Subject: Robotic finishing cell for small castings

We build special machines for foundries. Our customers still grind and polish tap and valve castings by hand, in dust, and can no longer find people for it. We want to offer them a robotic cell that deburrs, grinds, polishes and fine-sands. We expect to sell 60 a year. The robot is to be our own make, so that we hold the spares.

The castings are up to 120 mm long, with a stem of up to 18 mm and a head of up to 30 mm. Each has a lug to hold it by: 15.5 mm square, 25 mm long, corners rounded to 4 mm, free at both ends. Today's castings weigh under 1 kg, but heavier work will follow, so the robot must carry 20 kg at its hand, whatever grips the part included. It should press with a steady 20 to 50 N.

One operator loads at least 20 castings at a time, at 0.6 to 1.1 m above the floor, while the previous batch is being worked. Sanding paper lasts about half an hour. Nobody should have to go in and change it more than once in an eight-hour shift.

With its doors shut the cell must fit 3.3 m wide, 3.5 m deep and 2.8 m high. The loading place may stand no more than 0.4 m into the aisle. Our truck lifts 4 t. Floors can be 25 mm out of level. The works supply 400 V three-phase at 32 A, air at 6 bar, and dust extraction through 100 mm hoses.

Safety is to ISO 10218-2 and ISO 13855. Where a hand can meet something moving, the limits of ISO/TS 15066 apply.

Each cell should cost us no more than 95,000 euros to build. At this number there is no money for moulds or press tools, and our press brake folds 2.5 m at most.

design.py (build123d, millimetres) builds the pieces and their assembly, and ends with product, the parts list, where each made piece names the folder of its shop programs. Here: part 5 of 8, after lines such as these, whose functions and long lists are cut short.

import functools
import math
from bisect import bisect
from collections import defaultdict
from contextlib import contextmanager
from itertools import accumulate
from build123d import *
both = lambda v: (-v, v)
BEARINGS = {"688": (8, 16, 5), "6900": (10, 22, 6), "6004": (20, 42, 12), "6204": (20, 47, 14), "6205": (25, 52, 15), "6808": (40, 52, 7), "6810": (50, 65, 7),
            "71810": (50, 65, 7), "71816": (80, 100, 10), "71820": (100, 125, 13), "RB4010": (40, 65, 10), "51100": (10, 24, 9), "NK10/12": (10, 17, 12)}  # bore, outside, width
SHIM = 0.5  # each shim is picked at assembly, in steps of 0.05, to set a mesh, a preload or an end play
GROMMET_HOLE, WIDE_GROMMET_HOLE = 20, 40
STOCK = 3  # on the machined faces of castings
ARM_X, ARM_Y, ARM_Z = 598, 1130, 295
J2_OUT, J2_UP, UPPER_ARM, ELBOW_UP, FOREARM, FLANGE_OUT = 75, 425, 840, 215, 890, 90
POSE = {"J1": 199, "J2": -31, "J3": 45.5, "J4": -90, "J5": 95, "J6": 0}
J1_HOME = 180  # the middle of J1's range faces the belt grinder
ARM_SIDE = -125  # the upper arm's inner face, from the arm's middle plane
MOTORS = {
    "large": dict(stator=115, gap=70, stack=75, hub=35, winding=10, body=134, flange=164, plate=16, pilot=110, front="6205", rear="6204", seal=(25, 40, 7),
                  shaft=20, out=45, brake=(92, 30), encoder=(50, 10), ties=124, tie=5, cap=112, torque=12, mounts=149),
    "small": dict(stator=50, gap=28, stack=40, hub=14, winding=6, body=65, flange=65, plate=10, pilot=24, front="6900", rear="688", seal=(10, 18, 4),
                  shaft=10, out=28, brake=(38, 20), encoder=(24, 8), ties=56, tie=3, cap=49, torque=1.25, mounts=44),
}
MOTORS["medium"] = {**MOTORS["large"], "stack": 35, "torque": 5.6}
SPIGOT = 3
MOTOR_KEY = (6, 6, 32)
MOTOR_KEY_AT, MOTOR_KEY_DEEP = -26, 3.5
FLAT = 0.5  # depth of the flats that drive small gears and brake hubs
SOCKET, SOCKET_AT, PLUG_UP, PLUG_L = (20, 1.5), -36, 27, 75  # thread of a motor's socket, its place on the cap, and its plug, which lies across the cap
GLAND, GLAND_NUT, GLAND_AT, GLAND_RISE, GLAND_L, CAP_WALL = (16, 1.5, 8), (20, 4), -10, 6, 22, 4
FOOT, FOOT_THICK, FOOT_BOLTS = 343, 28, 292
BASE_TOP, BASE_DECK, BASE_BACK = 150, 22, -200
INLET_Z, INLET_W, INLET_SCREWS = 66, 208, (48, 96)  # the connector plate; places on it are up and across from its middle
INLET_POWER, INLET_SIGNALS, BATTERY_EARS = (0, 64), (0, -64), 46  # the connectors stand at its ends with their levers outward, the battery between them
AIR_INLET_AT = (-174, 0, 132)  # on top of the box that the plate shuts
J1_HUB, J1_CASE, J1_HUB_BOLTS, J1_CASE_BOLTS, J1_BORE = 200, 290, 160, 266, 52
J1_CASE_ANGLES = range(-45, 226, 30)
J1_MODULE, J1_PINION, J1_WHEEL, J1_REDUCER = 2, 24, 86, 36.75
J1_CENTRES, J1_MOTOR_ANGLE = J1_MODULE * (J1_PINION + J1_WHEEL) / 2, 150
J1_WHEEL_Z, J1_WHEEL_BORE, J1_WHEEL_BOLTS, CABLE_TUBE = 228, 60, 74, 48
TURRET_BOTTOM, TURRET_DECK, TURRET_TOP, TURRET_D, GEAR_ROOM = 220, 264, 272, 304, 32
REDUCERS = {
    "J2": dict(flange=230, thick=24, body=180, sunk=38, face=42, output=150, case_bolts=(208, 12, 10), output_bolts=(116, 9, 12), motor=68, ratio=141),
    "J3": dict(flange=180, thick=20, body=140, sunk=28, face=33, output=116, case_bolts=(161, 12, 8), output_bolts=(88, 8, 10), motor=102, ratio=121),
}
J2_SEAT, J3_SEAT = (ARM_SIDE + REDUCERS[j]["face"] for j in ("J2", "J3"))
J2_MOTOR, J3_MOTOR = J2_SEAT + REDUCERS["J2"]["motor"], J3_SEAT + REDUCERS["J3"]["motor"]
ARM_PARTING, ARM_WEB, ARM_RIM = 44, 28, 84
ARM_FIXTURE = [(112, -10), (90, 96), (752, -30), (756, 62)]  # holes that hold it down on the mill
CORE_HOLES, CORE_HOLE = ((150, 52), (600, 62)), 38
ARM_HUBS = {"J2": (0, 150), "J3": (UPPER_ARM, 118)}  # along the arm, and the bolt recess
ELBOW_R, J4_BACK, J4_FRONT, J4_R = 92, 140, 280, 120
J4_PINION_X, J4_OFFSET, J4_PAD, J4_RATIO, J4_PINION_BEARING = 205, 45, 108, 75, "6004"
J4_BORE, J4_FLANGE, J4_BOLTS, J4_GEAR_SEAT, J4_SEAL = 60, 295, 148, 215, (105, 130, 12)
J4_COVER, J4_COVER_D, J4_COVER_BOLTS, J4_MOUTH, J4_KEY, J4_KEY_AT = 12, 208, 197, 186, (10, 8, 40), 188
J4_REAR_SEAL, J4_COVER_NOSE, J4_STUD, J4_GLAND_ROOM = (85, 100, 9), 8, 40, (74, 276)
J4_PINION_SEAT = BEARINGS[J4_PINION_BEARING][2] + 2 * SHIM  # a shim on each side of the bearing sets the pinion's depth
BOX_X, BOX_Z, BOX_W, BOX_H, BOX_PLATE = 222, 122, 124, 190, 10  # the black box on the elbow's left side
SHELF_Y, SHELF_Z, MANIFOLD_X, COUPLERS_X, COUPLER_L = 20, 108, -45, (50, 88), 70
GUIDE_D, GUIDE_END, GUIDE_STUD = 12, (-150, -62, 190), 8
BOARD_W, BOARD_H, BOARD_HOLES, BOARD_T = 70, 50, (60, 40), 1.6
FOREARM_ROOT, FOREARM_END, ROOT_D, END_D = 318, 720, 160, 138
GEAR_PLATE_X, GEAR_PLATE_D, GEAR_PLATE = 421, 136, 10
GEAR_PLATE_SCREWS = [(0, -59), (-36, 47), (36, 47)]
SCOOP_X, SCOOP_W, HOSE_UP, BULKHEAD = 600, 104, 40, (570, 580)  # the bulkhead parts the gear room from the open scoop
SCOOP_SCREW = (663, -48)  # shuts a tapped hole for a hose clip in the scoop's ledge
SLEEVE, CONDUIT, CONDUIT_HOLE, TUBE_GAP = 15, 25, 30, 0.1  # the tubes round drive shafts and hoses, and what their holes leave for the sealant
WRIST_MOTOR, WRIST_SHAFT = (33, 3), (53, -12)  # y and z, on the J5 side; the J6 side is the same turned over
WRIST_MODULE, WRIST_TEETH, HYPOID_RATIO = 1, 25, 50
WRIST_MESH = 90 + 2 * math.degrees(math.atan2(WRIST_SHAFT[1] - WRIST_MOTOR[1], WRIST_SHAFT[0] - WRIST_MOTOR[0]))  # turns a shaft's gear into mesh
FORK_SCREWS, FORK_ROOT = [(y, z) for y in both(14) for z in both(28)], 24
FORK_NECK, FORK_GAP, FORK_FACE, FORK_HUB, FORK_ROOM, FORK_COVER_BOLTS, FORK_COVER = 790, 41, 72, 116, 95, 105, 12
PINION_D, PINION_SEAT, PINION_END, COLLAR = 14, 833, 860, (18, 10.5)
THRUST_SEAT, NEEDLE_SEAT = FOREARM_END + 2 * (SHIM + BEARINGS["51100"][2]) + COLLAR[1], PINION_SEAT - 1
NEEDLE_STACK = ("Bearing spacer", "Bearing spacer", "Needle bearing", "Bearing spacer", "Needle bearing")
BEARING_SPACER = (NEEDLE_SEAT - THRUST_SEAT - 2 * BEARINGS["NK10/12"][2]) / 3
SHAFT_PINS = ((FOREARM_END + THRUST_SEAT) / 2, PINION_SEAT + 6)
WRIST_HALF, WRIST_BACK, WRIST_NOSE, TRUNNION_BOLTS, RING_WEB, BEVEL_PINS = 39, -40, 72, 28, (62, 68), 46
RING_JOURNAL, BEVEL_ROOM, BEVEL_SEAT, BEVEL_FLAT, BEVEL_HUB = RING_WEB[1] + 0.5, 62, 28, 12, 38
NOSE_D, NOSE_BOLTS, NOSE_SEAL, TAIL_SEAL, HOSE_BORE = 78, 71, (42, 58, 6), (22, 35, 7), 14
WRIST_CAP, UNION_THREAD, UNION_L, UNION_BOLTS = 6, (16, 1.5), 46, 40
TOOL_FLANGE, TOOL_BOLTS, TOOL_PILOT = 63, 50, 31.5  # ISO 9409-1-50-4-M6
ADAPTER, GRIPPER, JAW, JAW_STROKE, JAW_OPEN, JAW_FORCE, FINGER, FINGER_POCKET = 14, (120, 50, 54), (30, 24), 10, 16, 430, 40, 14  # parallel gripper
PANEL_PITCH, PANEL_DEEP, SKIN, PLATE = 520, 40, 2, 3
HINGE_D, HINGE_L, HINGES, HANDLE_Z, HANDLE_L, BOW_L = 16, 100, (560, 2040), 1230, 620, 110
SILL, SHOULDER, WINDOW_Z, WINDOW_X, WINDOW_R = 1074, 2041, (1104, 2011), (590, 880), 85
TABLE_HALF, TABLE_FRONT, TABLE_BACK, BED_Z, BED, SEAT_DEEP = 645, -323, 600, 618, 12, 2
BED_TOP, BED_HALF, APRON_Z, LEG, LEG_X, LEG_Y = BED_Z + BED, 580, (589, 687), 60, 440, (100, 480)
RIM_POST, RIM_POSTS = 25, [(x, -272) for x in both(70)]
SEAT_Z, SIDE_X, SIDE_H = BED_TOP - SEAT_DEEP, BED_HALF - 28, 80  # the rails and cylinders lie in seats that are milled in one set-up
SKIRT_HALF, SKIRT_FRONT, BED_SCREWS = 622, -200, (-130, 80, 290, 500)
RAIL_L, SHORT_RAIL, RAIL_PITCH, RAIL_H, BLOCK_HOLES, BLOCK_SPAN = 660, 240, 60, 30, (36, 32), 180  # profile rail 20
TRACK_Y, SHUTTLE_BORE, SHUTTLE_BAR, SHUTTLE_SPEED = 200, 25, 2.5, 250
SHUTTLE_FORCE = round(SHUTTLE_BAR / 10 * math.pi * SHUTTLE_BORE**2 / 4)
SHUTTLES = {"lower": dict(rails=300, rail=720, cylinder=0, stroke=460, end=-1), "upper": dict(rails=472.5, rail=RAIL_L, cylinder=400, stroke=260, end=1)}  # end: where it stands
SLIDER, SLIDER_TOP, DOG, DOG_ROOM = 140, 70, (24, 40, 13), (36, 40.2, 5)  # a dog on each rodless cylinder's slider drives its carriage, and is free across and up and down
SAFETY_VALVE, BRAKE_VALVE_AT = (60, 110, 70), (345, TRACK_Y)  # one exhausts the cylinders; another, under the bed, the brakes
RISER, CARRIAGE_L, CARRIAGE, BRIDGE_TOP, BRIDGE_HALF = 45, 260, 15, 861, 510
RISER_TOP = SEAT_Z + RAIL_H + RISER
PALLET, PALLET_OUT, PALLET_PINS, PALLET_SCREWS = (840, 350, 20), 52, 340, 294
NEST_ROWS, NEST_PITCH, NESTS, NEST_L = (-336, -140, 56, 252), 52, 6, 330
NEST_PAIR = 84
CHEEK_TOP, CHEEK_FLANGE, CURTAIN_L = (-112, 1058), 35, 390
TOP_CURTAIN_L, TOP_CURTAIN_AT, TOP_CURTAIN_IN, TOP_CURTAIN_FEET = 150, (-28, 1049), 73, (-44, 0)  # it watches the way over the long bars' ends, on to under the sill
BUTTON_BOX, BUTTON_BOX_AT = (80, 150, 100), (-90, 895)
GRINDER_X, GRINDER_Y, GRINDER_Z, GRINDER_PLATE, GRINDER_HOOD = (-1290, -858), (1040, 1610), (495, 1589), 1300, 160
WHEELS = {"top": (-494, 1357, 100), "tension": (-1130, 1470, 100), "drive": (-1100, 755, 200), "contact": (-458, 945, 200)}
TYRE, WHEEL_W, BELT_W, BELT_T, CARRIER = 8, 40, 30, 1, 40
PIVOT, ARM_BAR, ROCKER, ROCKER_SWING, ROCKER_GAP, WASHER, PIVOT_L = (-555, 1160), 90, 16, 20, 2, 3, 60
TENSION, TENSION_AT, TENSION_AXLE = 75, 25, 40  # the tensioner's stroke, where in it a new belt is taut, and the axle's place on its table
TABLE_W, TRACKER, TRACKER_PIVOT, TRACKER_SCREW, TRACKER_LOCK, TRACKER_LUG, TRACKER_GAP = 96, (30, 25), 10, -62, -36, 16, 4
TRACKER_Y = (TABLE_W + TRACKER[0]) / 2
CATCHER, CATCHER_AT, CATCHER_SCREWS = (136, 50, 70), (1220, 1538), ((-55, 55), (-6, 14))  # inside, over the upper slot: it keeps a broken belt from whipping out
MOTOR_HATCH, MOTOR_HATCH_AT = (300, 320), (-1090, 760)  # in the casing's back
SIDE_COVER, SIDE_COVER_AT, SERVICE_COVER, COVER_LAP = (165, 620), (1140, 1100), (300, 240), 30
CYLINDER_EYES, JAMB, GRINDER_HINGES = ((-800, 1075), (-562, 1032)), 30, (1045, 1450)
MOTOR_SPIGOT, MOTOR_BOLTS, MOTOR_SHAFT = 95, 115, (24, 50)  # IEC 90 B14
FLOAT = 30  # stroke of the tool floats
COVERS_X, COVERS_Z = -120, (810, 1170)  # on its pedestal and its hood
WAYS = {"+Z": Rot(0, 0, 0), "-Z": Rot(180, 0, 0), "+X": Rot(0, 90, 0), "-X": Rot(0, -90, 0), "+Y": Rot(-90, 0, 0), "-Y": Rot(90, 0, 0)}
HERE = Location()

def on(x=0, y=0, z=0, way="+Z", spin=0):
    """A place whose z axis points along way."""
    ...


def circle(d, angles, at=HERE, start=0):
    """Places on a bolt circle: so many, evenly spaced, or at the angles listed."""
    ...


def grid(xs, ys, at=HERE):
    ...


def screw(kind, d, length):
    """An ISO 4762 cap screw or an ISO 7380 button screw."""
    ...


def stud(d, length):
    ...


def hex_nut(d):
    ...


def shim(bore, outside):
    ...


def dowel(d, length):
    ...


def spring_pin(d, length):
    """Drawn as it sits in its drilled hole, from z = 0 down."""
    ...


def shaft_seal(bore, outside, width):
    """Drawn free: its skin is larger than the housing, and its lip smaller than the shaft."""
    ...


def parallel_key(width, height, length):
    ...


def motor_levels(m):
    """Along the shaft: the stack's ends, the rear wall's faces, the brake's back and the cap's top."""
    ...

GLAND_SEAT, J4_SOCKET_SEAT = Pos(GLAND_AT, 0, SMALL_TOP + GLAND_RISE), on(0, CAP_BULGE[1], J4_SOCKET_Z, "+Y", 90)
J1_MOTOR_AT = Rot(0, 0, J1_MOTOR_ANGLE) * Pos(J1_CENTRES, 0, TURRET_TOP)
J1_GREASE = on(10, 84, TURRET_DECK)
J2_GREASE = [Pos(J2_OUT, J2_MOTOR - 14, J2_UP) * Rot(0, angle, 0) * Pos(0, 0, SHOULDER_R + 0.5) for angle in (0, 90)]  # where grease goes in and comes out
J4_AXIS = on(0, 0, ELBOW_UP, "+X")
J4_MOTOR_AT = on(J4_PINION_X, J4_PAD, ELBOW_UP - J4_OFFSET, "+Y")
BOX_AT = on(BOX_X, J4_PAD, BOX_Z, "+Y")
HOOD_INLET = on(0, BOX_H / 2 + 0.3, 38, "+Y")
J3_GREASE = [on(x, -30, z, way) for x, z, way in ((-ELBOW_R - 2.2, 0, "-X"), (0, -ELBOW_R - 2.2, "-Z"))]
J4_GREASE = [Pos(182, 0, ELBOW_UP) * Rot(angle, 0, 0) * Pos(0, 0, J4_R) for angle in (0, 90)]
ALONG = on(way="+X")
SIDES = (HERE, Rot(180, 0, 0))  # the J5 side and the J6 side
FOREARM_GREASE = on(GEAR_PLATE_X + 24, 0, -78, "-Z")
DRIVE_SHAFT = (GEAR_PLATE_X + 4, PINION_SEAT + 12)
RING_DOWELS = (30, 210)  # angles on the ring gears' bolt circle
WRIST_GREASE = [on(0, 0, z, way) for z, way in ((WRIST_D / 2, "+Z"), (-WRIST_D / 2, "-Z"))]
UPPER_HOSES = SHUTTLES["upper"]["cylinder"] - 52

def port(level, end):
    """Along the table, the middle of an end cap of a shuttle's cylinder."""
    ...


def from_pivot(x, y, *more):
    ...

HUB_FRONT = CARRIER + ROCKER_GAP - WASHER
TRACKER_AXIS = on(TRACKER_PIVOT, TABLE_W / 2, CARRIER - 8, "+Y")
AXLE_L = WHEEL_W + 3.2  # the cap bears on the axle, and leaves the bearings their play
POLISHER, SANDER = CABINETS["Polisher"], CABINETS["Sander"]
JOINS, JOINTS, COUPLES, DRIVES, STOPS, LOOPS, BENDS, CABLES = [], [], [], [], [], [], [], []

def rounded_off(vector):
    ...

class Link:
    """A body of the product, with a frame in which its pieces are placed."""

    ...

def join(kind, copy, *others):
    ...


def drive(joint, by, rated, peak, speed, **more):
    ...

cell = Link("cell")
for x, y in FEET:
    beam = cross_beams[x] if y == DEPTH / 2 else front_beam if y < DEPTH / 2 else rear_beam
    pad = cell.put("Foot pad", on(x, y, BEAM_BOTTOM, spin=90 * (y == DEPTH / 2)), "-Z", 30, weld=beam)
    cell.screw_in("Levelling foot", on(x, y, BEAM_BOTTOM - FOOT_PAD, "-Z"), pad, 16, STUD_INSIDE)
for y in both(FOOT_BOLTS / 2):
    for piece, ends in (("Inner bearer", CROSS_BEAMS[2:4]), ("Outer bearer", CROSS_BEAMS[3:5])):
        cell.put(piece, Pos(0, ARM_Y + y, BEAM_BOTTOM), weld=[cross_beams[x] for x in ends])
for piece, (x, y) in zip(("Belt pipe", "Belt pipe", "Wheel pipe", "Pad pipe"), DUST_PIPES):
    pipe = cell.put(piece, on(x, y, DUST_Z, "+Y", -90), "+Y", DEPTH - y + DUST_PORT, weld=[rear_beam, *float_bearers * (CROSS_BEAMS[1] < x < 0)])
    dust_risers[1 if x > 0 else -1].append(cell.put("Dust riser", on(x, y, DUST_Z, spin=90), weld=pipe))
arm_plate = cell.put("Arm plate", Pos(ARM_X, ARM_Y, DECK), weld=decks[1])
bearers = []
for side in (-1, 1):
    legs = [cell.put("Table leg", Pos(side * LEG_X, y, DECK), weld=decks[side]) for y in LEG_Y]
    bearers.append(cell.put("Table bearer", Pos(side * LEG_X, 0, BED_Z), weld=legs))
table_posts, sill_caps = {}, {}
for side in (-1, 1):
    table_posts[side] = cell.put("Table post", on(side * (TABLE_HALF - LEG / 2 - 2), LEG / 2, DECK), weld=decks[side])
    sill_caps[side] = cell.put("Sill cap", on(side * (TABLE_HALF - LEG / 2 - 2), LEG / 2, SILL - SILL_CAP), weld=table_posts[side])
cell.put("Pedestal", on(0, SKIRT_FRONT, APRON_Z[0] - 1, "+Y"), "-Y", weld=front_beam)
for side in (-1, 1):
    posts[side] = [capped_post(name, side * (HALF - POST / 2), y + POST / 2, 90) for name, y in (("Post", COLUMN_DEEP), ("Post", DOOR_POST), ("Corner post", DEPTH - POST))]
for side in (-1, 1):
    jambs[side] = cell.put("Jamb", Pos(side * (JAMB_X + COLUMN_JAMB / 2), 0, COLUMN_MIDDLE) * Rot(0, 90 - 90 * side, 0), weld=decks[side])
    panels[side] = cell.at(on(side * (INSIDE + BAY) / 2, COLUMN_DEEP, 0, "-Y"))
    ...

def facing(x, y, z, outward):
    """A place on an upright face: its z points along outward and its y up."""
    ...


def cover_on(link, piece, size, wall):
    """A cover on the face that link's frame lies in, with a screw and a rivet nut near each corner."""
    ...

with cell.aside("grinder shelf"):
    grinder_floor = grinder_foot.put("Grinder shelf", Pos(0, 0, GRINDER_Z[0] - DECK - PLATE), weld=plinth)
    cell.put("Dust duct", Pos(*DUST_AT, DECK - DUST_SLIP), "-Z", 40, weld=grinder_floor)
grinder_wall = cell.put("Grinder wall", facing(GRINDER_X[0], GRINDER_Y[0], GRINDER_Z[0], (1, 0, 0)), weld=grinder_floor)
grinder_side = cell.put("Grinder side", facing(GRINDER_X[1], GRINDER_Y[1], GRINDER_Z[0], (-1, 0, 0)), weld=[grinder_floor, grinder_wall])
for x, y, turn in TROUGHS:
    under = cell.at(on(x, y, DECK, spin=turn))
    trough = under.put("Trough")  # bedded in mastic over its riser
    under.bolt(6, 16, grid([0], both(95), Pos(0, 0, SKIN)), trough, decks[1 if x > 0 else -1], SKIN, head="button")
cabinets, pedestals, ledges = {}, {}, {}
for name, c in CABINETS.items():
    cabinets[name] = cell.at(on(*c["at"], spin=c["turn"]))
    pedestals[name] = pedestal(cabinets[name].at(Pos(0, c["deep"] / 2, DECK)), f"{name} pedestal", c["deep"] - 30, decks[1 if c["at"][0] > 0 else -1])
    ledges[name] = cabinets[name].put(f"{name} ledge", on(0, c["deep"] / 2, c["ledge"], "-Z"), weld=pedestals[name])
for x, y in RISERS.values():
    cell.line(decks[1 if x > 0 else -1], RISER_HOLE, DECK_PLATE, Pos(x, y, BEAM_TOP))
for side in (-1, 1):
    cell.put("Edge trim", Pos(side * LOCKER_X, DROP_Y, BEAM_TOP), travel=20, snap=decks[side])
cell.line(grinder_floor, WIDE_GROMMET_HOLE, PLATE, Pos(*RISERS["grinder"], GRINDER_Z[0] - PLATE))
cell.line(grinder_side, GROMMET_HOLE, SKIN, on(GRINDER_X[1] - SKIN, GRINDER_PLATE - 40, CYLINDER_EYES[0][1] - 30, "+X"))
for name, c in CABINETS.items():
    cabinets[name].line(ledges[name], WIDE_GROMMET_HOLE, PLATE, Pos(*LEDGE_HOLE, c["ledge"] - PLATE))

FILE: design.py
for half, y, outward in zip(pedestals["Sander"], (15, SANDER["deep"] - 15), (-1, 1)):
    cover_on(cabinets["Sander"].at(facing(-outward * COVERS_X, y, COVERS_Z[0], (0, outward, 0))), "Service cover", SERVICE_COVER, half)

def servo(size, link, name):
    """Builds a servo motor on link's frame, its shaft toward -z. Gives the rotor's body, the flange, the shaft, and the stator and rotor."""
    m, own, shared = MOTORS[size], size.capitalize(), "Small" if size == "small" else "Large"
    _, _, wall, back, brake, top = motor_levels(m)
    turning = link.joint(f"{name} rotor", f"{name} rotor")
    housing = link.put(f"{own} motor housing")
    stack = link.put(f"{own} stator", way="-Z", glue=housing)
    rear = link.bearing(m["rear"], Pos(0, 0, wall), turning, housing, way="-Z")
    with link.aside(f"{name} shaft", "-Z"):
        shaft = turning.put(f"{own} motor shaft", press=rear[1])
        magnets = turning.put(f"{own} rotor", glue=shaft)
    with link.aside(f"{name} flange", "-Z"):
        flange = link.put(f"{shared} motor flange")
        link.bearing(m["front"], Pos(0, 0, m["plate"] + SPIGOT - BEARINGS[m["front"]][2]), turning, flange, shaft)
        link.put(shaft_seal(*m["seal"]), Pos(0, 0, -SPIGOT), "-Z", press=flange)
    tie = m["tie"]
    link.bolt(tie, {5: 20, 3: 12}[tie], circle(m["ties"], 4, on(z=tie + 1, way="-Z"), 45 * (tie == 5)), flange, housing, m["plate"] - tie - 1, tie + 1)
    rear_end = link.at(Pos(0, 0, back - motor_levels(MOTORS[shared.lower()])[3]))
    spinning = Link(turning.name, rear_end.frame)
    holder, _ = link.step([rear_end.copy(f"{shared} brake"), spinning.copy(f"{shared} brake disc", press=shaft)])
    reader, _ = link.step([rear_end.copy(f"{shared} encoder"), spinning.copy(f"{shared} encoder ring", press=shaft)])  # its own set screw holds the ring
    link.bolt(tie, {5: 40, 3: 30}[tie], circle(0.84 * m["brake"][0], 3, Pos(0, 0, brake + 2), 60), [reader, holder], housing, m["brake"][1] + 2)
    if size == "small":
        piece, outlet, seat = ("J4 motor cap", "Small socket", J4_SOCKET_SEAT) if name == "J4" else ("Small motor cap", "Cable gland", GLAND_SEAT)
        with link.aside(f"{name} cap"):
            cap = link.put(piece)
            link.at(seat).put(outlet, travel=20)
            link.put("Gland nut", seat * on(z=-CAP_WALL, way="-Z", spin=90 * (name == "J4")), [(0, -20, 0), (0, 0, -60)] if name == "J4" else "-Z", 60)
    else:
        cap = rear_end.put("Large motor cap")
    link.bolt(tie, {5: 16, 3: 12}[tie], circle(m["ties"], 3, Pos(0, 0, back + 4), 15), cap, housing, 4)
    if size != "small":
        link.screw_in("Motor socket", Pos(SOCKET_AT, 0, top), cap, SOCKET[0], 6, SOCKET[1])
        turning.put(parallel_key(*MOTOR_KEY), on(m["shaft"] / 2 - MOTOR_KEY_DEEP, 0, MOTOR_KEY_AT, "+X"), "+X", press=shaft)
    return turning, flange, shaft, (stack, magnets)


def servo_drive(joint, size, by, ratio, efficiency, speed, **more):
    rated = MOTORS[size]["torque"] * ratio * efficiency
    drive(joint, by, rated, 2 * rated, speed, brake=True, **more)


def geared_joint(joint, size, link, housing, arm, at):
    """Bolts a cycloidal reducer to a housing, its output toward at's +z, and its motor to the other side; arm is the body that the output belongs to."""
    r, seat = REDUCERS[joint], link.at(at)
    shaft_end = seat.at(on(z=-r["motor"], way="-Z"))
    case, output, gear = seat.step([seat.copy(f"{joint} reducer case"), Link(arm.name, seat.frame).copy(f"{joint} reducer output"), Link(f"{joint} rotor", seat.frame).copy(f"{joint} reducer input")])
    d, count, m = r["case_bolts"]
    seat.bolt(m, {10: 45, 8: 40}[m], circle(d, count, Pos(0, 0, r["thick"]), 15), case, housing, r["thick"], clear=30)
    with shaft_end.aside(f"{joint} motor"):
        _, flange, shaft, by = servo(size, shaft_end, joint)
    join("press", gear, shaft)
    shaft_end.bolt(8, 30, circle(MOTORS[size]["mounts"], 4, Pos(0, 0, MOTORS[size]["plate"]), 22.5), flange, housing, MOTORS[size]["plate"], clear=220)
    return output, flange, gear, by, shaft_end


def hub_bolts(joint, link, arm, output):
    """Bolts a hub of the upper arm to its reducer's output and covers the bolts."""
    (d, count, m), (x, recess) = REDUCERS[joint]["output_bolts"], ARM_HUBS[joint]
    link.bolt(m, 45, circle(d, count, Pos(x, 0, ARM_WEB)), arm, output, ARM_WEB - 3, clear=ARM_RIM - ARM_WEB + 5)
    cover = link.put({"J2": "Shoulder cover", "J3": "Elbow cover"}[joint], Pos(x, 0, ARM_RIM))
    link.bolt(5, 10, circle(recess + 16, 4, Pos(x, 0, ARM_RIM + 2), 45), cover, arm, 2, head="button")


def board(link, piece, plate):
    spots = grid(both(BOARD_HOLES[0] / 2), both(BOARD_HOLES[1] / 2))
    link.step([link.copy("Board spacer", spot) for spot in spots])
    card = link.put(piece, Pos(0, 0, 6))
    link.bolt(3, 12, [Pos(0, 0, 6 + BOARD_T) * spot for spot in spots], card, plate, 6 + BOARD_T)


def pinned(link, hub, shaft, z, d):
    """A cross pin through a wrist shaft and a hub of this diameter on it."""
    link.put(spring_pin(3, d), on(d / 2, 0, z, "+X"), "+X", 20, press=[hub, shaft])


def from_pose(joint, low, high):
    return (low - POSE[joint], high - POSE[joint])


# The arm. Reducers and gear rooms are packed with grease, their flanges and the motors' caps get a flange sealant, and every screw of arm and tools a thread locker
# The teeth of the bought reducers, hypoid sets and bevel set are drawn as their blanks
# The ranges are the arm's own. Inside the cell the controller keeps it off the walls, the deck, the tools and its own fork

# J1
stand = cell.at(Pos(ARM_X, ARM_Y, ARM_Z) * Rot(0, 0, J1_HOME))
turret = stand.joint("J1", "turret", Rot(0, 0, POSE["J1"] - J1_HOME), from_pose("J1", J1_HOME - 170, J1_HOME + 170))
centre_gear = turret.joint("J1 centre gear", "J1 centre gear", Rot(0, 0, J1_MOTOR_ANGLE + 180 / J1_WHEEL))
with stand.aside("arm base"):
    turret_casting_copy = turret.put("Turret")
    turret.put("Cable tube", Pos(0, 0, TURRET_BOTTOM + GEAR_ROOM), "-Z", glue=turret_casting_copy)
    turret.plug([J1_GREASE, *J2_GREASE], turret_casting_copy)
    with stand.aside("J1 reducer", "-Z"):
        j1_hub, j1_case, j1_input = stand.step([stand.copy("J1 reducer hub"), turret.copy("J1 reducer case"), centre_gear.copy("J1 reducer input")])
        j1_wheel = centre_gear.put("J1 wheel", Pos(0, 0, J1_WHEEL_Z))
        centre_gear.bolt(5, 20, circle(J1_WHEEL_BOLTS, 6, Pos(0, 0, J1_WHEEL_Z + 10)), j1_wheel, j1_input, 10)
        centre_gear.put(shaft_seal(CABLE_TUBE, J1_WHEEL_BORE, 7), Pos(0, 0, J1_WHEEL_Z + 3), press=j1_wheel)  # keeps the grease off the cables
    turret.bolt(10, 45, [place * WAYS["-Z"] for place in circle(J1_CASE_BOLTS, J1_CASE_ANGLES, Pos(0, 0, TURRET_BOTTOM - 30))], j1_case, turret_casting_copy, 30, clear=40)
    arm_base = stand.put("Arm base", way="-Z")
    stand.bolt(12, 45, circle(J1_HUB_BOLTS, 8, on(z=BASE_TOP - BASE_DECK, way="-Z")), arm_base, j1_hub, BASE_DECK - 4)
    air_inlet = stand.at(Pos(AIR_INLET_AT))
    air_inlet.screw_in("Bulkhead fitting", HERE, arm_base, 12, 6, 1)
    inlet = stand.at(on(BASE_BACK, 0, INLET_Z, "-X"))
    with inlet.aside("connector plate"):
        connector_plate = inlet.put("Connector plate")
        for piece, spot in (("Base connector", INLET_POWER), ("Signal connector", INLET_SIGNALS)):
            inlet.bolt(4, 12, grid(both(41.5), both(16), Pos(*spot, 12)), inlet.put(piece, on(*spot, 6, spin=180 * (spot[1] < 0))), connector_plate, 6, head="button")
        battery = inlet.at(Pos(0, 0, 6))  # outside the plate, so that the cell is changed with the power on
        board(battery, "Battery board", connector_plate)
        battery.bolt(4, 12, grid(both(BATTERY_EARS), [0], Pos(0, 0, 6)), battery.put("Battery cover"), connector_plate, 6, head="button")
    inlet.bolt(5, 16, grid(*map(both, INLET_SCREWS), Pos(0, 0, 6)), connector_plate, arm_base, 6)
for corner in circle(FOOT_BOLTS * math.sqrt(2), 4, Pos(0, 0, FOOT_THICK - STOCK), 45):
    stand.bolt(16, 45, [corner], arm_base, arm_plate, FOOT_THICK - STOCK, way=[(0, 0, 55), (150, 0, 0), (0, 0, 600)])
j1_mount = turret.at(J1_MOTOR_AT)
with j1_mount.aside("J1 motor"):
    j1_rotor, j1_flange, j1_shaft, j1_by = servo("large", j1_mount, "J1")
    j1_pinion = j1_rotor.put("J1 pinion", Pos(0, 0, -MOTORS["large"]["out"]), "-Z", press=j1_shaft)
    j1_rotor.lock(j1_pinion, 6, 8, on(0, 18, 30 - MOTORS["large"]["out"], "+Y"))
j1_mount.bolt(8, 30, circle(MOTORS["large"]["mounts"], 4, Pos(0, 0, 16), 22.5), j1_flange, turret_casting_copy, 16)
COUPLES += [{"follows": "J1 centre gear", "drive": "J1", "ratio": J1_REDUCER, "between": [j1_input, j1_hub], "unit": True},
            {"follows": "J1 rotor", "drive": "J1 centre gear", "ratio": -J1_WHEEL / J1_PINION, "between": [j1_pinion, j1_wheel]}]
servo_drive("J1", "large", j1_by, J1_REDUCER * J1_WHEEL / J1_PINION, 0.75, 195)

# J2
upper = turret.joint("J2", "upper arm", on(J2_OUT, 0, J2_UP, "+Y"), from_pose("J2", -100, 160), frame=Pos(J2_OUT, 0, J2_UP) * Rot(0, POSE["J2"], 0))
j2_output, j2_flange, j2_input, j2_by, j2_mount = geared_joint("J2", "large", turret, turret_casting_copy, upper, on(J2_OUT, J2_SEAT, J2_UP, "-Y"))
COUPLES.append({"follows": "J2 rotor", "drive": "J2", "ratio": REDUCERS["J2"]["ratio"], "between": [j2_input, j2_output], "unit": True})
servo_drive("J2", "large", j2_by, REDUCERS["J2"]["ratio"], 0.85, 175)
j2_end = turret.at(Plane((J2_OUT, J2_MOTOR, J2_UP), x_dir=(0, 1, 0), z_dir=(0, 0, 1)).location)
shoulder_hood = j2_end.put("Shoulder hood", way="+X")
j2_end.bolt(5, 50, [on(8, -122, 0, "-Y")], shoulder_hood, j2_flange, 40)
j2_end.bolt(5, 20, [on(8, 92, 0, "+Y")], shoulder_hood, j2_flange, 10)
beam = upper.at(Plane((0, ARM_SIDE, 0), x_dir=(0, 0, 1), z_dir=(0, -1, 0)).location)
with beam.aside("upper arm", travel=60):
    upper_arm = beam.put("Upper arm")
    for x, y in CORE_HOLES:
        beam.put("Core plug", on(x, y, 8, "-Z"), "-Z", 30, press=upper_arm)
    for z, way in ((7.5, "-Z"), (79.5, "+Z")):
        beam.step([beam.copy("Fixture plug", on(x, y, z, way), press=upper_arm) for x, y in ARM_FIXTURE], way, 30)
hub_bolts("J2", beam, upper_arm, j2_output)

# J3 and J4
elbow = upper.joint("J3", "elbow", on(0, 0, UPPER_ARM, "+Y"), from_pose("J3", -273, 185), frame=Pos(0, 0, UPPER_ARM) * Rot(0, POSE["J3"], 0))
with elbow.aside("elbow", "+Y"):
    casing = elbow.put("Elbow casing")
    elbow.plug(J3_GREASE + J4_GREASE, casing)
    j3_output, j3_flange, j3_input, j3_by, j3_mount = geared_joint("J3", "medium", elbow, casing, upper, on(0, J3_SEAT, 0, "-Y", 90))
    j3_end = elbow.at(on(0, J3_MOTOR, 0, "+Y", -90))
    elbow_hood = j3_end.put("Elbow hood")
    for angle in (0, 180):
        j3_end.bolt(5, 16, [Rot(0, 0, angle) * on(85.3, 0, 8, "+X")], elbow_hood, j3_flange, 3.3, head="button")
hub_bolts("J3", beam, upper_arm, j3_output)
COUPLES.append({"follows": "J3 rotor", "drive": "J3", "ratio": -REDUCERS["J3"]["ratio"], "between": [j3_input, j3_output], "unit": True})
servo_drive("J3", "medium", j3_by, REDUCERS["J3"]["ratio"], 0.85, 180)

gear_case = elbow.at(J4_AXIS)
forearm = elbow.joint("J4", "forearm", J4_AXIS, from_pose("J4", -200, 200), frame=Pos(0, 0, ELBOW_UP) * Rot(POSE["J4"], 0, 0))
wrist = forearm.joint("J5", "wrist", on(FOREARM, way="+Y"), from_pose("J5", -180, 180), frame=Pos(FOREARM, 0, 0) * Rot(0, POSE["J5"], 0))
hand = wrist.joint("J6", "hand", ALONG, from_pose("J6", -450, 450))
idler = wrist.joint("J6 idler", "J6 idler", on(way="-Y"))
tube = forearm.at(ALONG)
j4_front = gear_case.bearing("71820", Pos(0, 0, J4_FRONT - 30), forearm, casing)
gear_case.put(shaft_seal(*J4_SEAL), Pos(0, 0, J4_FRONT - 12), press=casing)

with forearm.aside("forearm", "+X"):
    forearm_casting_copy = forearm.put("Forearm")
    forearm.plug([FOREARM_GREASE], forearm_casting_copy)
    forearm.screw_in(screw("button", 4, 12), Pos(*SCOOP_SCREW, HOSE_UP + 2), forearm_casting_copy, 4, 12)
    forearm.line(forearm_casting_copy, CONDUIT_HOLE, BULKHEAD[1] - BULKHEAD[0], on(BULKHEAD[1], 0, HOSE_UP, "-X"))
    for side in SIDES:
        forearm.put("Shaft sleeve", side * on(FOREARM_END, *WRIST_SHAFT, "-X"), "+X", glue=forearm_casting_copy)
    forearm.put("Fork pilot", on(FOREARM_END - 3.8, way="+X"), "+X")
    shafts = [forearm.joint(f"{joint} shaft", f"{joint} shaft", side * on(0, *WRIST_SHAFT, "+X", WRIST_MESH)) for joint, side in zip(("J5", "J6"), SIDES)]
    with forearm.aside("fork", "+X"):
        fork = forearm.put("Fork")
        drive_shafts, pinions = [], []
        for shaft_body in shafts:
            seat = Link(forearm.name, shaft_body.frame)
            with seat.aside(f"{shaft_body.name} set", "-Z"):
                drive_shafts.append(shaft_body.put("Drive shaft", Pos(0, 0, DRIVE_SHAFT[0])))
                pinned(shaft_body, shaft_body.put("Thrust collar"), drive_shafts[-1], SHAFT_PINS[0], COLLAR[0])
                for way in ("-Z", "+Z"):  # the shims set the pinion's depth and the preload, and the forearm's end shuts them in
                    face = on(z=SHAFT_PINS[0], way=way) * Pos(0, 0, COLLAR[1] / 2)
                    back = face * Pos(0, 0, BEARINGS["51100"][2])
                    seat.step([shaft_body.copy("Shaft washer", face), seat.copy("Housing washer", back * WAYS["-Z"])], way, 450)
                    seat.put(shim(BEARINGS["NK10/12"][1], BEARINGS["51100"][1]), back, way, 450)
                z = THRUST_SEAT
                for piece in NEEDLE_STACK:
                    spacer = piece == "Bearing spacer"
                    seat.put(piece, Pos(0, 0, z), press=[] if spacer else fork)
                    z += BEARING_SPACER if spacer else BEARINGS["NK10/12"][2]
                pinions.append(shaft_body.put("Hypoid pinion", press=drive_shafts[-1]))
                pinned(shaft_body, pinions[-1], drive_shafts[-1], SHAFT_PINS[1], PINION_D)
    forearm.bolt(8, 40, [on(FOREARM_END + FORK_ROOT, y, z, "+X") for y, z in FORK_SCREWS], fork, forearm_casting_copy, FORK_ROOT, 4)
    nose, rear = wrist.at(ALONG), wrist.at(on(WRIST_BACK, way="-X"))
    with forearm.aside("wrist", "+X"):
        wrist_housing = wrist.put("Wrist housing")
        wrist.plug(WRIST_GREASE, wrist_housing)
        with nose.aside("flange"):
            tool_flange = hand.put("Tool flange")
            with nose.aside("nose ring", "-Z"):
                nose_ring = nose.put("Nose ring")
                nose.put(shaft_seal(*NOSE_SEAL), Pos(0, 0, WRIST_NOSE + 1), press=nose_ring)
            nose.bearing("RB4010", Pos(0, 0, WRIST_NOSE - 10), hand, wrist_housing, tool_flange, "-Z")
            flange_bevel = hand.put("Flange bevel", way="-Z", press=tool_flange)
            for y, way in zip(both(BEVEL_HUB / 2 + 0.7), ("-Y", "+Y")):  # they keep the flange, and what it carries, in its bearing
                hand.put(spring_pin(4, 10), on(0, y, BEVEL_PINS, way), way, 14, press=[flange_bevel, tool_flange])
        nose.bolt(3, 12, circle(NOSE_BOLTS, 6, Pos(0, 0, WRIST_NOSE + 7)), nose_ring, wrist_housing, 7)
        with idler.aside("idler bevel", travel=100):
            idler_bevel = idler.put("Idler bevel")
            wrist.at(on(way="-Y")).bearing("6810", Pos(0, 0, WRIST_HALF - BEARINGS["6810"][2]), idler, wrist_housing, idler_bevel)
        rear.put(shaft_seal(*TAIL_SEAL), WAYS["-Z"], press=wrist_housing)
        wrist_cap = rear.put("Wrist cap")
        rear.bolt(4, 12, grid(both(36), [0], Pos(0, 0, WRIST_CAP)), wrist_cap, wrist_housing, WRIST_CAP, head="button")
        union, _ = rear.step([rear.copy("Union body"), Link(hand.name, rear.frame).copy("Union rotor")], travel=30)
        rear.bolt(3, 12, circle(UNION_BOLTS, 3, Pos(0, 0, WRIST_CAP + 7), 90), union, wrist_cap, 7)
    ring_gears = []
    for side, turning, driven in zip(SIDES, (wrist.at(on(way="+Y")), idler), (wrist_housing, idler_bevel)):  # each ring gear stands between two bearings; the inner shim sets its mesh, the outer the preload
        prong = forearm.at(side * on(FOREARM, way="+Y"))
        prong.put(shim(47, BEARINGS["6808"][1]), Pos(0, 0, FORK_GAP + 3 - SHIM))
        with prong.aside(f"{turning.name} trunnion"):  # a sleeve passes over its collar and presses the outer ring into the fork
            trunnion = turning.put("Trunnion")
            prong.bearing("6808", Pos(0, 0, FORK_GAP + 3), turning, fork, trunnion, "-Z")
        with prong.aside(f"{turning.name} ring gear"):  # its screws and dowels go in through the journal's bore
            ring_gears.append(turning.put("Hypoid ring"))
            prong.bearing("71810", Pos(0, 0, RING_JOURNAL), turning, shaft=ring_gears[-1])
        turning.step([turning.copy(dowel(4, 35), at, press=driven) for at in circle(TRUNNION_BOLTS, RING_DOWELS, Pos(0, 0, RING_WEB[1] - 35))], travel=45)
        turning.bolt(5, 35, circle(TRUNNION_BOLTS, 6, Pos(0, 0, RING_WEB[1])), [ring_gears[-1], trunnion], driven, RING_WEB[1] - WRIST_HALF)
        prong.put(shim(58, BEARINGS["71810"][1]), Pos(0, 0, RING_JOURNAL + BEARINGS["71810"][2]))
        with prong.aside(f"{turning.name} cover", travel=60):
            fork_cover = prong.put("Fork cover")
            prong.plug([Pos(0, 0, FORK_FACE + FORK_COVER)], fork_cover)
        prong.bolt(4, 12, circle(FORK_COVER_BOLTS, 6, Pos(0, 0, FORK_FACE + 4), 30), fork_cover, fork, 4, head="button")
    shaft_gears = [shaft_body.put("Wrist gear", Pos(0, 0, GEAR_PLATE_X + GEAR_PLATE + 2), "-Z", press=drive_shaft) for shaft_body, drive_shaft in zip(shafts, drive_shafts)]
    with forearm.aside("wrist motors", "-X"):
        gear_plate = forearm.put("Gear plate", Pos(GEAR_PLATE_X, 0, 0))
        forearm.put("Hose conduit", on(GEAR_PLATE_X, 0, HOSE_UP, "+X"), "+X", glue=gear_plate)
        wrist_motors, wrist_mounts = [], []
        for joint, side, shaft_body, drive_shaft in zip(("J5", "J6"), SIDES, shafts, drive_shafts):
            Link(forearm.name, shaft_body.frame).bearing("6900", Pos(0, 0, GEAR_PLATE_X + GEAR_PLATE - 6), shaft_body, gear_plate, drive_shaft)
            mount = forearm.at(side * on(GEAR_PLATE_X, *WRIST_MOTOR, "-X", 90))
            wrist_mounts.append(mount)
            with mount.aside(f"{joint} motor"):
                turning, flange, shaft, by = servo("small", mount, joint)
            mount.bolt(4, 16, circle(MOTORS["small"]["mounts"], 4, on(z=-GEAR_PLATE, way="-Z"), 8), gear_plate, flange, GEAR_PLATE)
            wrist_motors.append((turning.put("Wrist gear", on(z=-GEAR_PLATE - 2, way="-Z"), "-Z", press=shaft), by))
            turning.lock(wrist_motors[-1][0], 4, 5, on(10 - FLAT, 0, -GEAR_PLATE - 6, "+X"))
    forearm.bolt(5, 20, [on(GEAR_PLATE_X, y, z, "-X") for y, z in GEAR_PLATE_SCREWS], gear_plate, forearm_casting_copy, GEAR_PLATE)
    flange_holes = circle(J4_BOLTS, 10, on(z=J4_FLANGE, way="-Z"), 18)  # a spanner reaches their nuts, so that the forearm comes off forward and lays the wrist's motors bare
    for at in flange_holes:
        tube.tap(forearm_casting_copy, at * Pos(0, 0, J4_FLANGE - FOREARM_ROOT), 6, J4_STUD - 7 - FOREARM_ROOT + J4_FLANGE)
    tube.step([tube.copy(stud(6, J4_STUD), at * Pos(0, 0, 7)) for at in flange_holes], "-Z", 20)
    j4_tube = tube.put("J4 tube", way="-Z", press=j4_front[1])
    for at in flange_holes:
        tube.ask(j4_tube, "clear", at, 6, FOREARM_ROOT - J4_FLANGE, 0)
    tube.step([tube.copy(hex_nut(6), at) for at in flange_holes], "-Z", 12)
    tube.put(shim(80, 86), Pos(0, 0, J4_GEAR_SEAT), "-Z")  # sets the ring gear's distance from the pinion
    tube.put(parallel_key(*J4_KEY), on(35, 0, J4_KEY_AT, "+X"), "+X", press=j4_tube)
j4_ring_gear = tube.put("J4 ring gear", way="-Z", press=j4_tube)
tube.put(shim(80, 86), Pos(0, 0, J4_BACK), "-Z")  # sets the preload of J4's two bearings, which stand back to back
j4_cover = gear_case.put("J4 cover", way="-Z")
gear_case.bolt(5, 20, circle(J4_COVER_BOLTS, 6, on(z=J4_BACK - J4_COVER, way="-Z"), 30), j4_cover, casing, J4_COVER)
gear_case.bearing("71816", Pos(0, 0, J4_BACK - 10), forearm, j4_cover, j4_tube, "-Z")
j4_retainer = tube.put("J4 retainer", way="-Z")
tube.bolt(4, 16, circle(70, 6, on(z=J4_BACK - 18, way="-Z"), 30), j4_retainer, j4_tube, 8.2)
gear_case.put(shaft_seal(*J4_REAR_SEAL), Pos(0, 0, J4_BACK - J4_COVER - J4_COVER_NOSE), "-Z", 30, press=j4_cover)
box, j4_mount = elbow.at(BOX_AT), elbow.at(J4_MOTOR_AT * Pos(0, 0, BOX_PLATE))
pinion_shim = shim(36, BEARINGS[J4_PINION_BEARING][1])
j4_mount.put(pinion_shim, Pos(0, 0, -BOX_PLATE - J4_PINION_SEAT))
with box.aside("J4 drive"):
    j4_plate = box.put("J4 motor plate")
    with j4_mount.aside("J4 motor"):
        j4_rotor, j4_flange, j4_shaft, j4_by = servo("small", j4_mount, "J4")
    j4_mount.bolt(4, 12, circle(MOTORS["small"]["mounts"], 4, on(z=-5, way="-Z"), 8), j4_plate, j4_flange, 5, 5, head="button")
    j4_mount.put(pinion_shim, Pos(0, 0, -BOX_PLATE - SHIM), "-Z")
    with j4_mount.aside("J4 pinion", "-Z"):  # the motor's flat drives it, retaining compound takes up the play, and its own bearing takes its thrust
        j4_pinion = j4_rotor.put("J4 pinion", glue=j4_shaft)
        j4_mount.bearing(J4_PINION_BEARING, Pos(0, 0, SHIM - BOX_PLATE - J4_PINION_SEAT), j4_rotor, casing, j4_pinion)
        j4_rotor.put("Circlip", Pos(0, 0, -BOX_PLATE - SHIM), travel=10, snap=j4_pinion)
    board(box.at(Pos(0, 55, BOX_PLATE)), "Valve board", j4_plate)
elbow.bolt(6, 16, grid((-30, 34), (-28, 44), J4_MOTOR_AT * Pos(0, 0, BOX_PLATE - 4)), j4_plate, casing, BOX_PLATE - 4, 4, clear=120)
j4_hood = box.put("J4 hood")
for side in ("+X", "-X"):
    box.bolt(4, 12, grid([0], both(45), WAYS[side] * Pos(-5 if side == "+X" else 5, 0, BOX_W / 2 + 3.3)), j4_hood, j4_plate, 3.3, head="button", singly=True)
hood_inlet = box.at(HOOD_INLET)
hood_inlet.put("Split grommet", travel=10, snap=j4_hood)
with elbow.aside("valve shelf", "-X", 100):
    shelf = elbow.put("Valve shelf", Pos(J4_BACK - J4_COVER, SHELF_Y, SHELF_Z))
    manifold = elbow.put("Valve manifold", Pos(MANIFOLD_X, SHELF_Y, SHELF_Z + 3))
    elbow.bolt(5, 16, grid(both(60), [0], on(MANIFOLD_X, SHELF_Y, SHELF_Z, "-Z")), shelf, manifold, 3)
    couplers = [elbow.at(Pos(x, SHELF_Y - 12, SHELF_Z + 3)) for x in COUPLERS_X]  # the wrist's motors are unplugged here
    for seat in couplers:
        seat.bolt(4, 12, grid([0], both(14), on(z=-3, way="-Z")), shelf, seat.put("Lead coupler"), 3, head="button")
elbow.bolt(5, 10, [on(J4_BACK - J4_COVER - 3, SHELF_Y + y, SHELF_Z + 38, "-X") for y in both(30)], shelf, j4_cover, 3, head="button")
guide = elbow.at(Pos(GUIDE_END))
guide_foot = elbow.at(on(J4_BACK - J4_COVER, *GUIDE_END[1:], "-X"))
guide_foot.tap(j4_cover, HERE, 6, GUIDE_STUD)
guide_foot.put(stud(6, J4_STUD), Pos(0, 0, J4_STUD - GUIDE_STUD), travel=20)
hose_guide = guide.put("Hose guide", ALONG, "-X", J4_STUD)
guide_foot.tap(hose_guide, WAYS["-Z"], 6, J4_STUD - GUIDE_STUD)
guide.bolt(5, 16, [on(-4, way="-X")], guide.put("Hose anchor", way="-X", travel=30), hose_guide, 4)
COUPLES.append({"follows": "J4 rotor", "drive": "J4", "ratio": J4_RATIO, "between": [j4_pinion, j4_ring_gear], "unit": True})
servo_drive("J4", "small", j4_by, J4_RATIO, 0.7, 240)  # the small motors keep to 3000 rpm, up to which their 0.4 kW gives full torque

# J5 and J6. The J6 idler stands on J5's axis, so J5 alone would turn the flange too; the controller makes up for it, and the couples leave it out
COUPLES.append({"follows": "J6 idler", "drive": "J6", "ratio": -1, "between": [idler_bevel, flange_bevel], "unit": True})
for joint, driver, pinion, ring_gear, shaft_gear, (motor_gear, by) in zip(("J5", "J6"), ("J5", "J6 idler"), pinions, ring_gears, shaft_gears, wrist_motors):
    COUPLES += [{"follows": f"{joint} shaft", "drive": driver, "ratio": HYPOID_RATIO, "between": [pinion, ring_gear], "unit": True},
                {"follows": f"{joint} rotor", "drive": f"{joint} shaft", "ratio": 1, "between": [motor_gear, shaft_gear]}]
servo_drive("J5", "small", wrist_motors[0][1], HYPOID_RATIO, 0.72, 360)
servo_drive("J6", "small", wrist_motors[1][1], HYPOID_RATIO, 0.6, 360, **{"with": "J5"})

# The gripper
tool = hand.at(Pos(0, 0, FLANGE_OUT))
tool.put(dowel(6, 16), Pos(TOOL_BOLTS / 2, 0, -8), press=tool_flange)
adapter = tool.put("Gripper adapter")
tool.bolt(6, 16, circle(TOOL_BOLTS, 4, Pos(0, 0, ADAPTER - 6.5), 45), adapter, tool_flange, ADAPTER - 6.5, 6.5)
grip = tool.at(Pos(0, 0, ADAPTER))
jaws = [grip.joint(name, name, Rot(0, 0, spin) * on(way="-X"), (0, JAW_STROKE), "slide", Rot(0, 0, spin) * Pos(JAW_OPEN, 0, 0)) for name, spin in (("jaw", 0), ("other jaw", 180))]
gripper, *jaw_copies = grip.step([grip.copy("Gripper body"), *(jaw.copy("Gripper jaw") for jaw in jaws)])
grip.bolt(5, 16, grid(both(8), both(32), Pos(0, 0, 8)), gripper, adapter, 8)
for jaw, jaw_copy in zip(jaws, jaw_copies):
    finger = jaw.put("Finger", Pos(0, 0, GRIPPER[2] + 2))
    jaw.bolt(5, 20, grid((11, 23), [0], Pos(0, 0, GRIPPER[2] + 14)), finger, jaw_copy, 12, FINGER - 12)
    drive(jaw.name, [gripper, jaw_copy], JAW_FORCE, JAW_FORCE, 35)


def track(link, slide, plate, piece, length, blocks):
    """A rail along link's y, screwed to a plate, with its blocks at these places on the sliding body."""
    runner = Link(slide.name, link.frame)
    guide, *carriages = link.step([link.copy(piece), *(runner.copy("Rail block", Pos(0, y)) for y in blocks)])
    count = length // RAIL_PITCH
    spots = [RAIL_PITCH * (k - (count - 1) / 2) for k in range(count)]
    hidden = [spot for spot in spots if any(abs(spot - y) < 44 for y in blocks)]
    pushed = rounded_off(Vector(link.way("+Y")) * math.copysign((blocks[1] - blocks[0]) / 2, -sum(blocks)))
    link.bolt(5, 16, grid([0], [spot for spot in spots if spot not in hidden], Pos(0, 0, 9)), guide, plate, 9, 8.5)
    link.bolt(5, 16, grid([0], hidden, Pos(0, 0, 9)), guide, plate, 9, 8.5, aside={carriage: pushed for carriage in carriages})
    return carriages


def on_blocks(link, carried, carriages, blocks, length, grip, height):
    """Screws a piece of this height to each of its rail blocks."""
    for carriage, y in zip(carriages, blocks):
        link.bolt(5, length, grid(both(BLOCK_HOLES[1] / 2), both(BLOCK_HOLES[0] / 2), Pos(0, y, RAIL_H + grip)), carried, carriage, grip, height - grip, head="cap" if length > 10 else "button")


def rodless(link, slide, plate, at, kind, stroke, force, speed, dog_at=0):
    """A rodless cylinder along link's y, its slider drawn this far from the middle, with the dog that drives the carriage."""
    runner = Link(slide.name, link.frame * Pos(0, at))
    barrel, slider = link.step([link.copy(f"{kind} barrel"), runner.copy("Lift slider" if kind == "Lift" else "Shuttle slider")])
    link.bolt(6, 16, grid(both(11), both((stroke + SLIDER) / 2 + 50), Pos(0, 0, 8)), barrel, plate, 8)
    dog = runner.at(Pos(0, dog_at, SLIDER_TOP))
    dog.bolt(6, 16, grid([0], both(11), Pos(0, 0, 6)), dog.put("Drive dog"), slider, 6, DOG[2] - 6)
    drive(slide.name, [barrel, slider], force, force, speed, brake=True)
    for end in (-1, 1):
        STOPS.append({"joint": slide.name, "at": end * stroke / 2 - at, "between": [slider, barrel]})

def loaded_pallet(link, plate):
    """A pallet with its nests and handles, pinned and screwed to the plate whose top is link's frame."""
    link.step([link.copy(dowel(12, 30), Pos(x, 70, -CARRIAGE + 1), press=plate) for x in both(PALLET_PINS)], travel=40)
    tray, thick = link.at(Pos(0, PALLET_OUT)), PALLET[2]
    with tray.aside(f"{link.name} pallet", travel=60):
        pallet = tray.put("Pallet")
        for x in NEST_ROWS:
            for piece, row, grip, sunk in (("Stem nest", x, 22, 6), ("Head nest", x + NEST_PAIR, 22, 10)):
                nest = tray.put(piece, Pos(row, 0, thick))
                tray.bolt(5, 35, grid([row], both(2 * NEST_PITCH), Pos(0, 0, thick + grip)), nest, pallet, grip, sunk)
        for x in both(PALLET[0] / 2 - 18):
            handle = tray.put("Bow handle", Pos(x, 0, thick))
            tray.bolt(5, 20, grid([x], both(BOW_L / 2), on(z=8, way="-Z")), pallet, handle, thick - 8, 8)
    tray.bolt(8, 30, grid(both(PALLET_SCREWS), [-120], Pos(0, 0, thick)), pallet, plate, thick)


# The shuttles
# Nothing is welded to the bed, which is shimmed level on its bearers, so that its seats stay true.
with cell.aside("table top", travel=600):
    bed = cell.put("Table bed", Pos(0, 0, BED_Z))
    front_bar = cell.put("Front bar", Pos(0, TABLE_FRONT + 2 * SKIN, BED_Z), "-Z")
    cell.bolt(6, 25, grid((*both(160), *both(LEG_X)), [TABLE_FRONT + 21], Pos(0, 0, BED_TOP)), bed, front_bar, BED)
    with cell.aside("table sides"):
        table_sides = {side: cell.put("Table side", Pos(side * SIDE_X, 0, BED_TOP)) for side in (-1, 1)}
        cell.put("Rear bar", Pos(0, TABLE_BACK, BED_TOP), "+Y", weld=list(table_sides.values()))
    for side in (-1, 1):
        cell.bolt(6, 25, [on(side * SIDE_X, y, BED_Z, "-Z") for y in (-200, 50, 300, 550)], bed, table_sides[side], BED)
        cell.line(bed, GROMMET_HOLE, BED, Pos(UPPER_HOSES, port("upper", side), BED_Z))
    rim_posts = [cell.put("Rim post", Pos(*spot, BED_TOP)) for spot in RIM_POSTS]
    for spot, rim_post in zip(RIM_POSTS, rim_posts):
        cell.bolt(6, 25, [on(*spot, BED_Z, "-Z")], bed, rim_post, BED)
    brake_valve = cell.at(on(*BRAKE_VALVE_AT, BED_Z, "-Z"))
    brake_valve.bolt(4, 12, grid([0], both(SAFETY_VALVE[1] / 2 + 8), Pos(0, 0, 4)), brake_valve.put("Shuttle safety valve"), bed, 4, head="button")
for side, bearer in zip((-1, 1), bearers):
    cell.bolt(6, 25, grid([side * LEG_X], BED_SCREWS, Pos(0, 0, BED_TOP)), bed, bearer, BED, nuts=True)
rim = cell.put("Table rim", Pos(0, 0, BED_TOP + SIDE_H))
for side in (-1, 1):
    cell.bolt(5, 16, grid([side * SIDE_X], (-288, -260, -230, -15, 90, 420), Pos(0, 0, BED_TOP + SIDE_H + 6)), rim, table_sides[side], 6, head="button")
for spot, rim_post in zip(RIM_POSTS, rim_posts):
    cell.bolt(5, 16, [Pos(*spot, BED_TOP + SIDE_H + 6)], rim, rim_post, 6, head="button")


def end_stops(level, shuttle):
    """One at each end of the left rail; the riser presses its buffer in by 1. Gives the buffers."""
    buffers = []
    for spin in (0, 180):
        end = cell.at(on(-shuttle["rails"], TRACK_Y, BED_TOP, spin=spin) * Pos(0, (shuttle["stroke"] + CARRIAGE_L) / 2 + 24))
        with end.aside(f"{level} end stop {spin}"):
            stop_block = end.put("Stop block")
            buffers.append(end.screw_in("Buffer", on(0, -10, 54, "-Y"), stop_block, 6, 10))
        end.bolt(6, 25, grid(both(20), [0], Pos(0, 0, 16)), stop_block, bed, 16, 52)
    return buffers


bridge_legs, pallet_seats = {}, []
for level, shuttle in SHUTTLES.items():
    table, stroke = cell.at(Pos(0, TRACK_Y, SEAT_Z)), shuttle["stroke"]
    at = shuttle["end"] * stroke / 2
    slide = table.joint(f"{level} shuttle", f"{level} shuttle", on(way="+Y"), (-stroke / 2 - at, stroke / 2 - at), "slide", HERE)
    blocks, risers = [at + y for y in both(BLOCK_SPAN / 2)], {}
    top = slide.at(Pos(0, at, RAIL_H + RISER))
    for side in (-1, 1):
        line = Pos(side * shuttle["rails"], 0)
        carriages = track(table.at(line), slide, bed, "Rail" if shuttle["rail"] == RAIL_L else "Long rail", shuttle["rail"], blocks)
        if side < 0:
            buffers = end_stops(level, shuttle)
        if level == "lower":
            risers[side] = top.put("Riser", line * Pos(0, 0, -RISER))
        else:
            with top.aside(f"bridge leg {side + 2}"):
                risers[side] = top.put("Riser", line * Pos(0, 0, -RISER))
                leg = top.at(on(side * (BRIDGE_HALF - CARRIAGE), 0, 5 - RISER, spin=90 - 90 * side))
                bridge_legs[side] = leg.put("Bridge leg", way="+X")
                leg.bolt(6, 25, [on(8, y, 18, "+X") for y in (-50, 0, 50)], bridge_legs[side], risers[side], 8, CARRIAGE - 8)
        on_blocks(slide.at(line), risers[side], carriages, blocks, 35, 29, RISER)
    BENDS.extend([buffer, risers[-1]] for buffer in buffers)
    rodless(table.at(Pos(shuttle["cylinder"], 0)), slide, bed, at, level.capitalize(), stroke, SHUTTLE_FORCE, SHUTTLE_SPEED)
    if level == "lower":
        plate = top.put("Carriage plate")
        for side in (-1, 1):
            top.bolt(6, 25, grid([side * shuttle["rails"]], both(30), Pos(0, 0, 8)), plate, risers[side], 8, CARRIAGE - 8)
        pallet_seats.append((top.at(Pos(0, 0, CARRIAGE)), plate))
        continue
    driver = top.put("Driver plate", Pos(shuttle["cylinder"], 0))
    top.bolt(6, 16, grid([shuttle["rails"]], both(30), Pos(0, 0, 5)), driver, risers[1], 5, head="button")
    bridge = top.at(Pos(0, 0, BRIDGE_TOP - RISER_TOP))
    plate = bridge.put("Bridge top", Pos(0, 0, -CARRIAGE))
    for side in (-1, 1):
        bridge.bolt(6, 25, grid([side * (BRIDGE_HALF - CARRIAGE / 2)], (-100, 0, 100), Pos(0, 0, 8 - CARRIAGE)), plate, bridge_legs[side], 8, CARRIAGE - 8)
    pallet_seats.append((bridge, plate))
for seat in pallet_seats:
    loaded_pallet(*seat)

# The table's surround and light curtain
apron = cell.put("Apron", on(0, TABLE_FRONT + 2 * SKIN, 0, "-Y"), "-Y")
cell.bolt(6, 16, [on(x, TABLE_FRONT + SKIN, BED_Z - 12, "-Y") for x in (-490, 0, 490)], apron, front_bar, SKIN, head="button")
slope, curtains = math.degrees(math.atan2(CHEEK_TOP[0] - TABLE_FRONT, CHEEK_TOP[1] - APRON_Z[1])), {}
top_slope, top_curtains = math.degrees(math.atan2(SILL - 3 - CHEEK_TOP[1], -12 - CHEEK_TOP[0])), {}
for side, name in ((-1, "Left cheek"), (1, "Right cheek")):
    outward = "+X" if side > 0 else "-X"
    with cell.aside(name.lower(), travel=600):
        guard = cell.put(name, Plane((side * TABLE_HALF - SKIN * (side > 0), 0, 0), x_dir=(0, 1, 0), z_dir=(1, 0, 0)).location)
        beam_at = curtains[side] = cell.at(Pos(side * (TABLE_HALF - SKIN - CHEEK_FLANGE - 14), -203, 868) * Rot(-slope, 0, 90 - 90 * side))
        curtain = beam_at.put("Light curtain", way="-X")
        beam_at.bolt(5, 10, [on(CHEEK_FLANGE + 14 + SKIN, 0, z, "+X") for z in both(CURTAIN_L / 2 - 40)], guard, curtain, SKIN, head="button")
        top_at = top_curtains[side] = cell.at(Pos(side * (TABLE_HALF - SKIN - TOP_CURTAIN_IN), *TOP_CURTAIN_AT) * Rot(top_slope - 90, 0, -90 * side))
        top_at.bolt(5, 10, [on(0, TOP_CURTAIN_IN + SKIN, z, "+Y") for z in TOP_CURTAIN_FEET], guard, top_at.put("Top curtain", way="-Y"), SKIN, head="button")
        if side > 0:
            button_box = cell.at(facing(TABLE_HALF, *BUTTON_BOX_AT, (1, 0, 0)))
            button_box.line(guard, GROMMET_HOLE, SKIN, Pos(0, 0, -SKIN))
            button_box.bolt(5, 10, grid([0], both(45), on(z=-SKIN, way="-Z")), guard, button_box.put("Button box", travel=30), SKIN, head="button")
    cell.bolt(6, 16, [on(side * TABLE_HALF, TABLE_FRONT + 16, BED_Z - 12, outward)], guard, front_bar, SKIN, head="button")
    cell.bolt(5, 10, [on(side * (TABLE_HALF - 40), -SKIN, z, "-Y") for z in (760, 900)], guard, table_posts[side], SKIN, head="button")


def hinge_on(swing, at, post, door, toward_post, way):
    """A weld-on hinge at its place; the lug of the pin half points toward_post, in degrees."""
    cell.step([cell.copy("Hinge pin half", at * Rot(0, 0, toward_post), weld=post), swing.copy("Hinge socket half", at * Rot(0, 0, toward_post + 180), weld=door)], way, 30)


def induction_motor(link, name):
    """Gives the rotor's body, the frame and the shaft."""
    turning = link.joint(name, name)
    frame, shaft = link.step([link.copy("Induction motor"), turning.copy("Induction rotor")], travel=60)
    drive(name, [frame, shaft], 7.4, 18, 17100)
    return turning, frame, shaft


def motor_bolts(link, plate, frame, length, grip, sunk=0):
    """Bolts a motor to its plate from the shaft's side."""
    link.bolt(8, length, circle(MOTOR_BOLTS, 4, on(z=-grip, way="-Z"), 45), plate, frame, grip, sunk)


def slide_table(link, name, plate, at, kind="Slide", stroke=FLOAT):
    """An air slide along link's x, its table drawn this far from the middle of the stroke."""
    moving = link.joint(name, name, on(way="+X"), (-stroke / 2 - at, stroke / 2 - at), "slide", Pos(at, 0))
    fixed, table = link.step([link.copy(f"{kind} body"), moving.copy(f"{kind} table")])
    link.bolt(6, 25, grid(both(69 + stroke / 2), both(18), Pos(0, 0, 16)), fixed, plate, 16, 8)
    drive(name, [fixed, table], 295, 295, 100)
    STOPS.extend({"joint": name, "at": end * stroke / 2 - at, "between": [table, fixed]} for end in (-1, 1))
    return moving, table


def idler_on(link, name, carrier, kind):
    """A wheel on two bearings and a stub axle, screwed to the carrier whose face is link's frame."""
    turning = link.joint(f"{name} wheel", f"{name} wheel", Pos(0, 0, 5))
    with link.aside(f"{name} wheel", travel=100):
        wheel = turning.put(f"{kind} wheel")
        rim = turning.put(f"{kind} tyre", glue=wheel)
        hub = Link(turning.name, link.frame)
        with link.aside(f"{name} axle", "-Z"):  # a sleeve passes over its collar and presses the outer ring into the wheel
            axle = link.put("Wheel axle")
            hub.bearing("6004", Pos(0, 0, 7), link, wheel, axle)
        hub.bearing("6004", Pos(0, 0, WHEEL_W - 9), link, wheel, axle)  # pressed on both rings at once, with wheel and axle on the anvil
        cap = link.put("Axle cap", Pos(0, 0, AXLE_L))
    link.bolt(10, 60, [Pos(0, 0, AXLE_L + 5)], [cap, axle], carrier, AXLE_L + 5)
    return turning.name, rim


# The belt grinder
works = cell.at(facing(PIVOT[0], GRINDER_PLATE, PIVOT[1], (0, -1, 0)))
with works.aside("grinder works", "+Y", 1150):
    grinder_plate = works.put("Grinder plate")
    works.line(grinder_plate, GROMMET_HOLE, 12, Pos(*from_pivot(GRINDER_X[1] - 60, 1000), -12))
    tension_at = works.at(on(*from_pivot(*WHEELS["tension"][:2]), spin=90) * Pos(TENSION / 2 - TENSION_AT - TENSION_AXLE, -TRACKER_Y))
    tensioner, tension_table = slide_table(tension_at, "belt tension", grinder_plate, TENSION_AT - TENSION / 2, "Tension", TENSION)
    tracker = tensioner.put("Tracker lever", way="+Y", travel=40)
    tensioner.screw_in("Tracker screw", TRACKER_AXIS, tension_table, 8, 13, clear=35)
    tracker_lug, over_lever = tensioner.put("Tracker lug"), tensioner.at(Pos(0, TRACKER_Y, CARRIER + TRACKER_LUG))
    tensioner.bolt(6, 25, grid([-42], (20, 37), Pos(0, 0, CARRIER + TRACKER_LUG)), tracker_lug, tension_table, TRACKER_LUG)
    over_lever.bolt(6, 25, [Pos(TRACKER_SCREW, 0)], tracker_lug, tracker, TRACKER_LUG)
    over_lever.lock(tracker_lug, 8, TRACKER_LUG, Pos(TRACKER_LOCK, 0))
    idlers = [idler_on(tensioner.at(Pos(TENSION_AXLE, TRACKER_Y, CARRIER)), "tension", tracker, "Small")]
    belt_motor_at = works.at(on(*from_pivot(*WHEELS["drive"][:2]), -12, "-Z"))
    belt_motor, belt_frame, belt_shaft = induction_motor(belt_motor_at, "belt drive")
    motor_bolts(belt_motor_at, grinder_plate, belt_frame, 30, 12)
    drive_wheel = belt_motor.put("Drive wheel", on(z=-12, way="-Z"), "-Z", press=belt_shaft)
    belt_motor.lock(drive_wheel, 8, 16, on(0, 28, -36, "+Y"))
grinder_sides = ((GRINDER_X[0], "-X", grinder_wall), (GRINDER_X[1], "+X", grinder_side))
for x, outward, sheet_copy in grinder_sides:
    cell.bolt(6, 16, [on(x, GRINDER_PLATE + 6, z, outward) for z in (635, 815, 865, 1400, 1545)], sheet_copy, grinder_plate, SKIN, head="button")
catcher = cell.at(facing(GRINDER_X[1] - SKIN, *CATCHER_AT, (-1, 0, 0)))
catcher.bolt(5, 10, [at * on(z=-SKIN, way="-Z") for at in grid(*CATCHER_SCREWS)], grinder_side, catcher.put("Belt catcher", travel=30), SKIN, head="button")
cover_on(cell.at(facing(GRINDER_X[1], *SIDE_COVER_AT, (1, 0, 0))), "Side cover", SIDE_COVER, grinder_side)
hatch = cell.at(facing(MOTOR_HATCH_AT[0], GRINDER_Y[1], MOTOR_HATCH_AT[1], (0, 1, 0)))
motor_hatch = hatch.put("Motor hatch", travel=30)
for x, (_, _, sheet_copy) in zip(both(MOTOR_HATCH[0] / 2 + COVER_LAP / 2), grinder_sides[::-1]):
    hatch.bolt(5, 16, grid([x], both(MOTOR_HATCH[1] / 2), Pos(0, 0, SKIN)), motor_hatch, sheet_copy, SKIN, head="button", nuts=True)
with works.aside("grinder arm", "+X", 320):
    grinder_arm = works.put("Grinder arm")
    lug = works.put("Cylinder lug", Pos(*from_pivot(*CYLINDER_EYES[0])), "-Y", weld=grinder_arm)
works.bolt(10, 45, grid((-490, -350), both(24), Pos(0, 0, 35)), grinder_arm, grinder_plate, 35, 25, clear=300)
rocker = works.joint("rocker", "rocker")
works.put("Thrust washer", Pos(0, 0, HUB_FRONT), "-Z", 60)
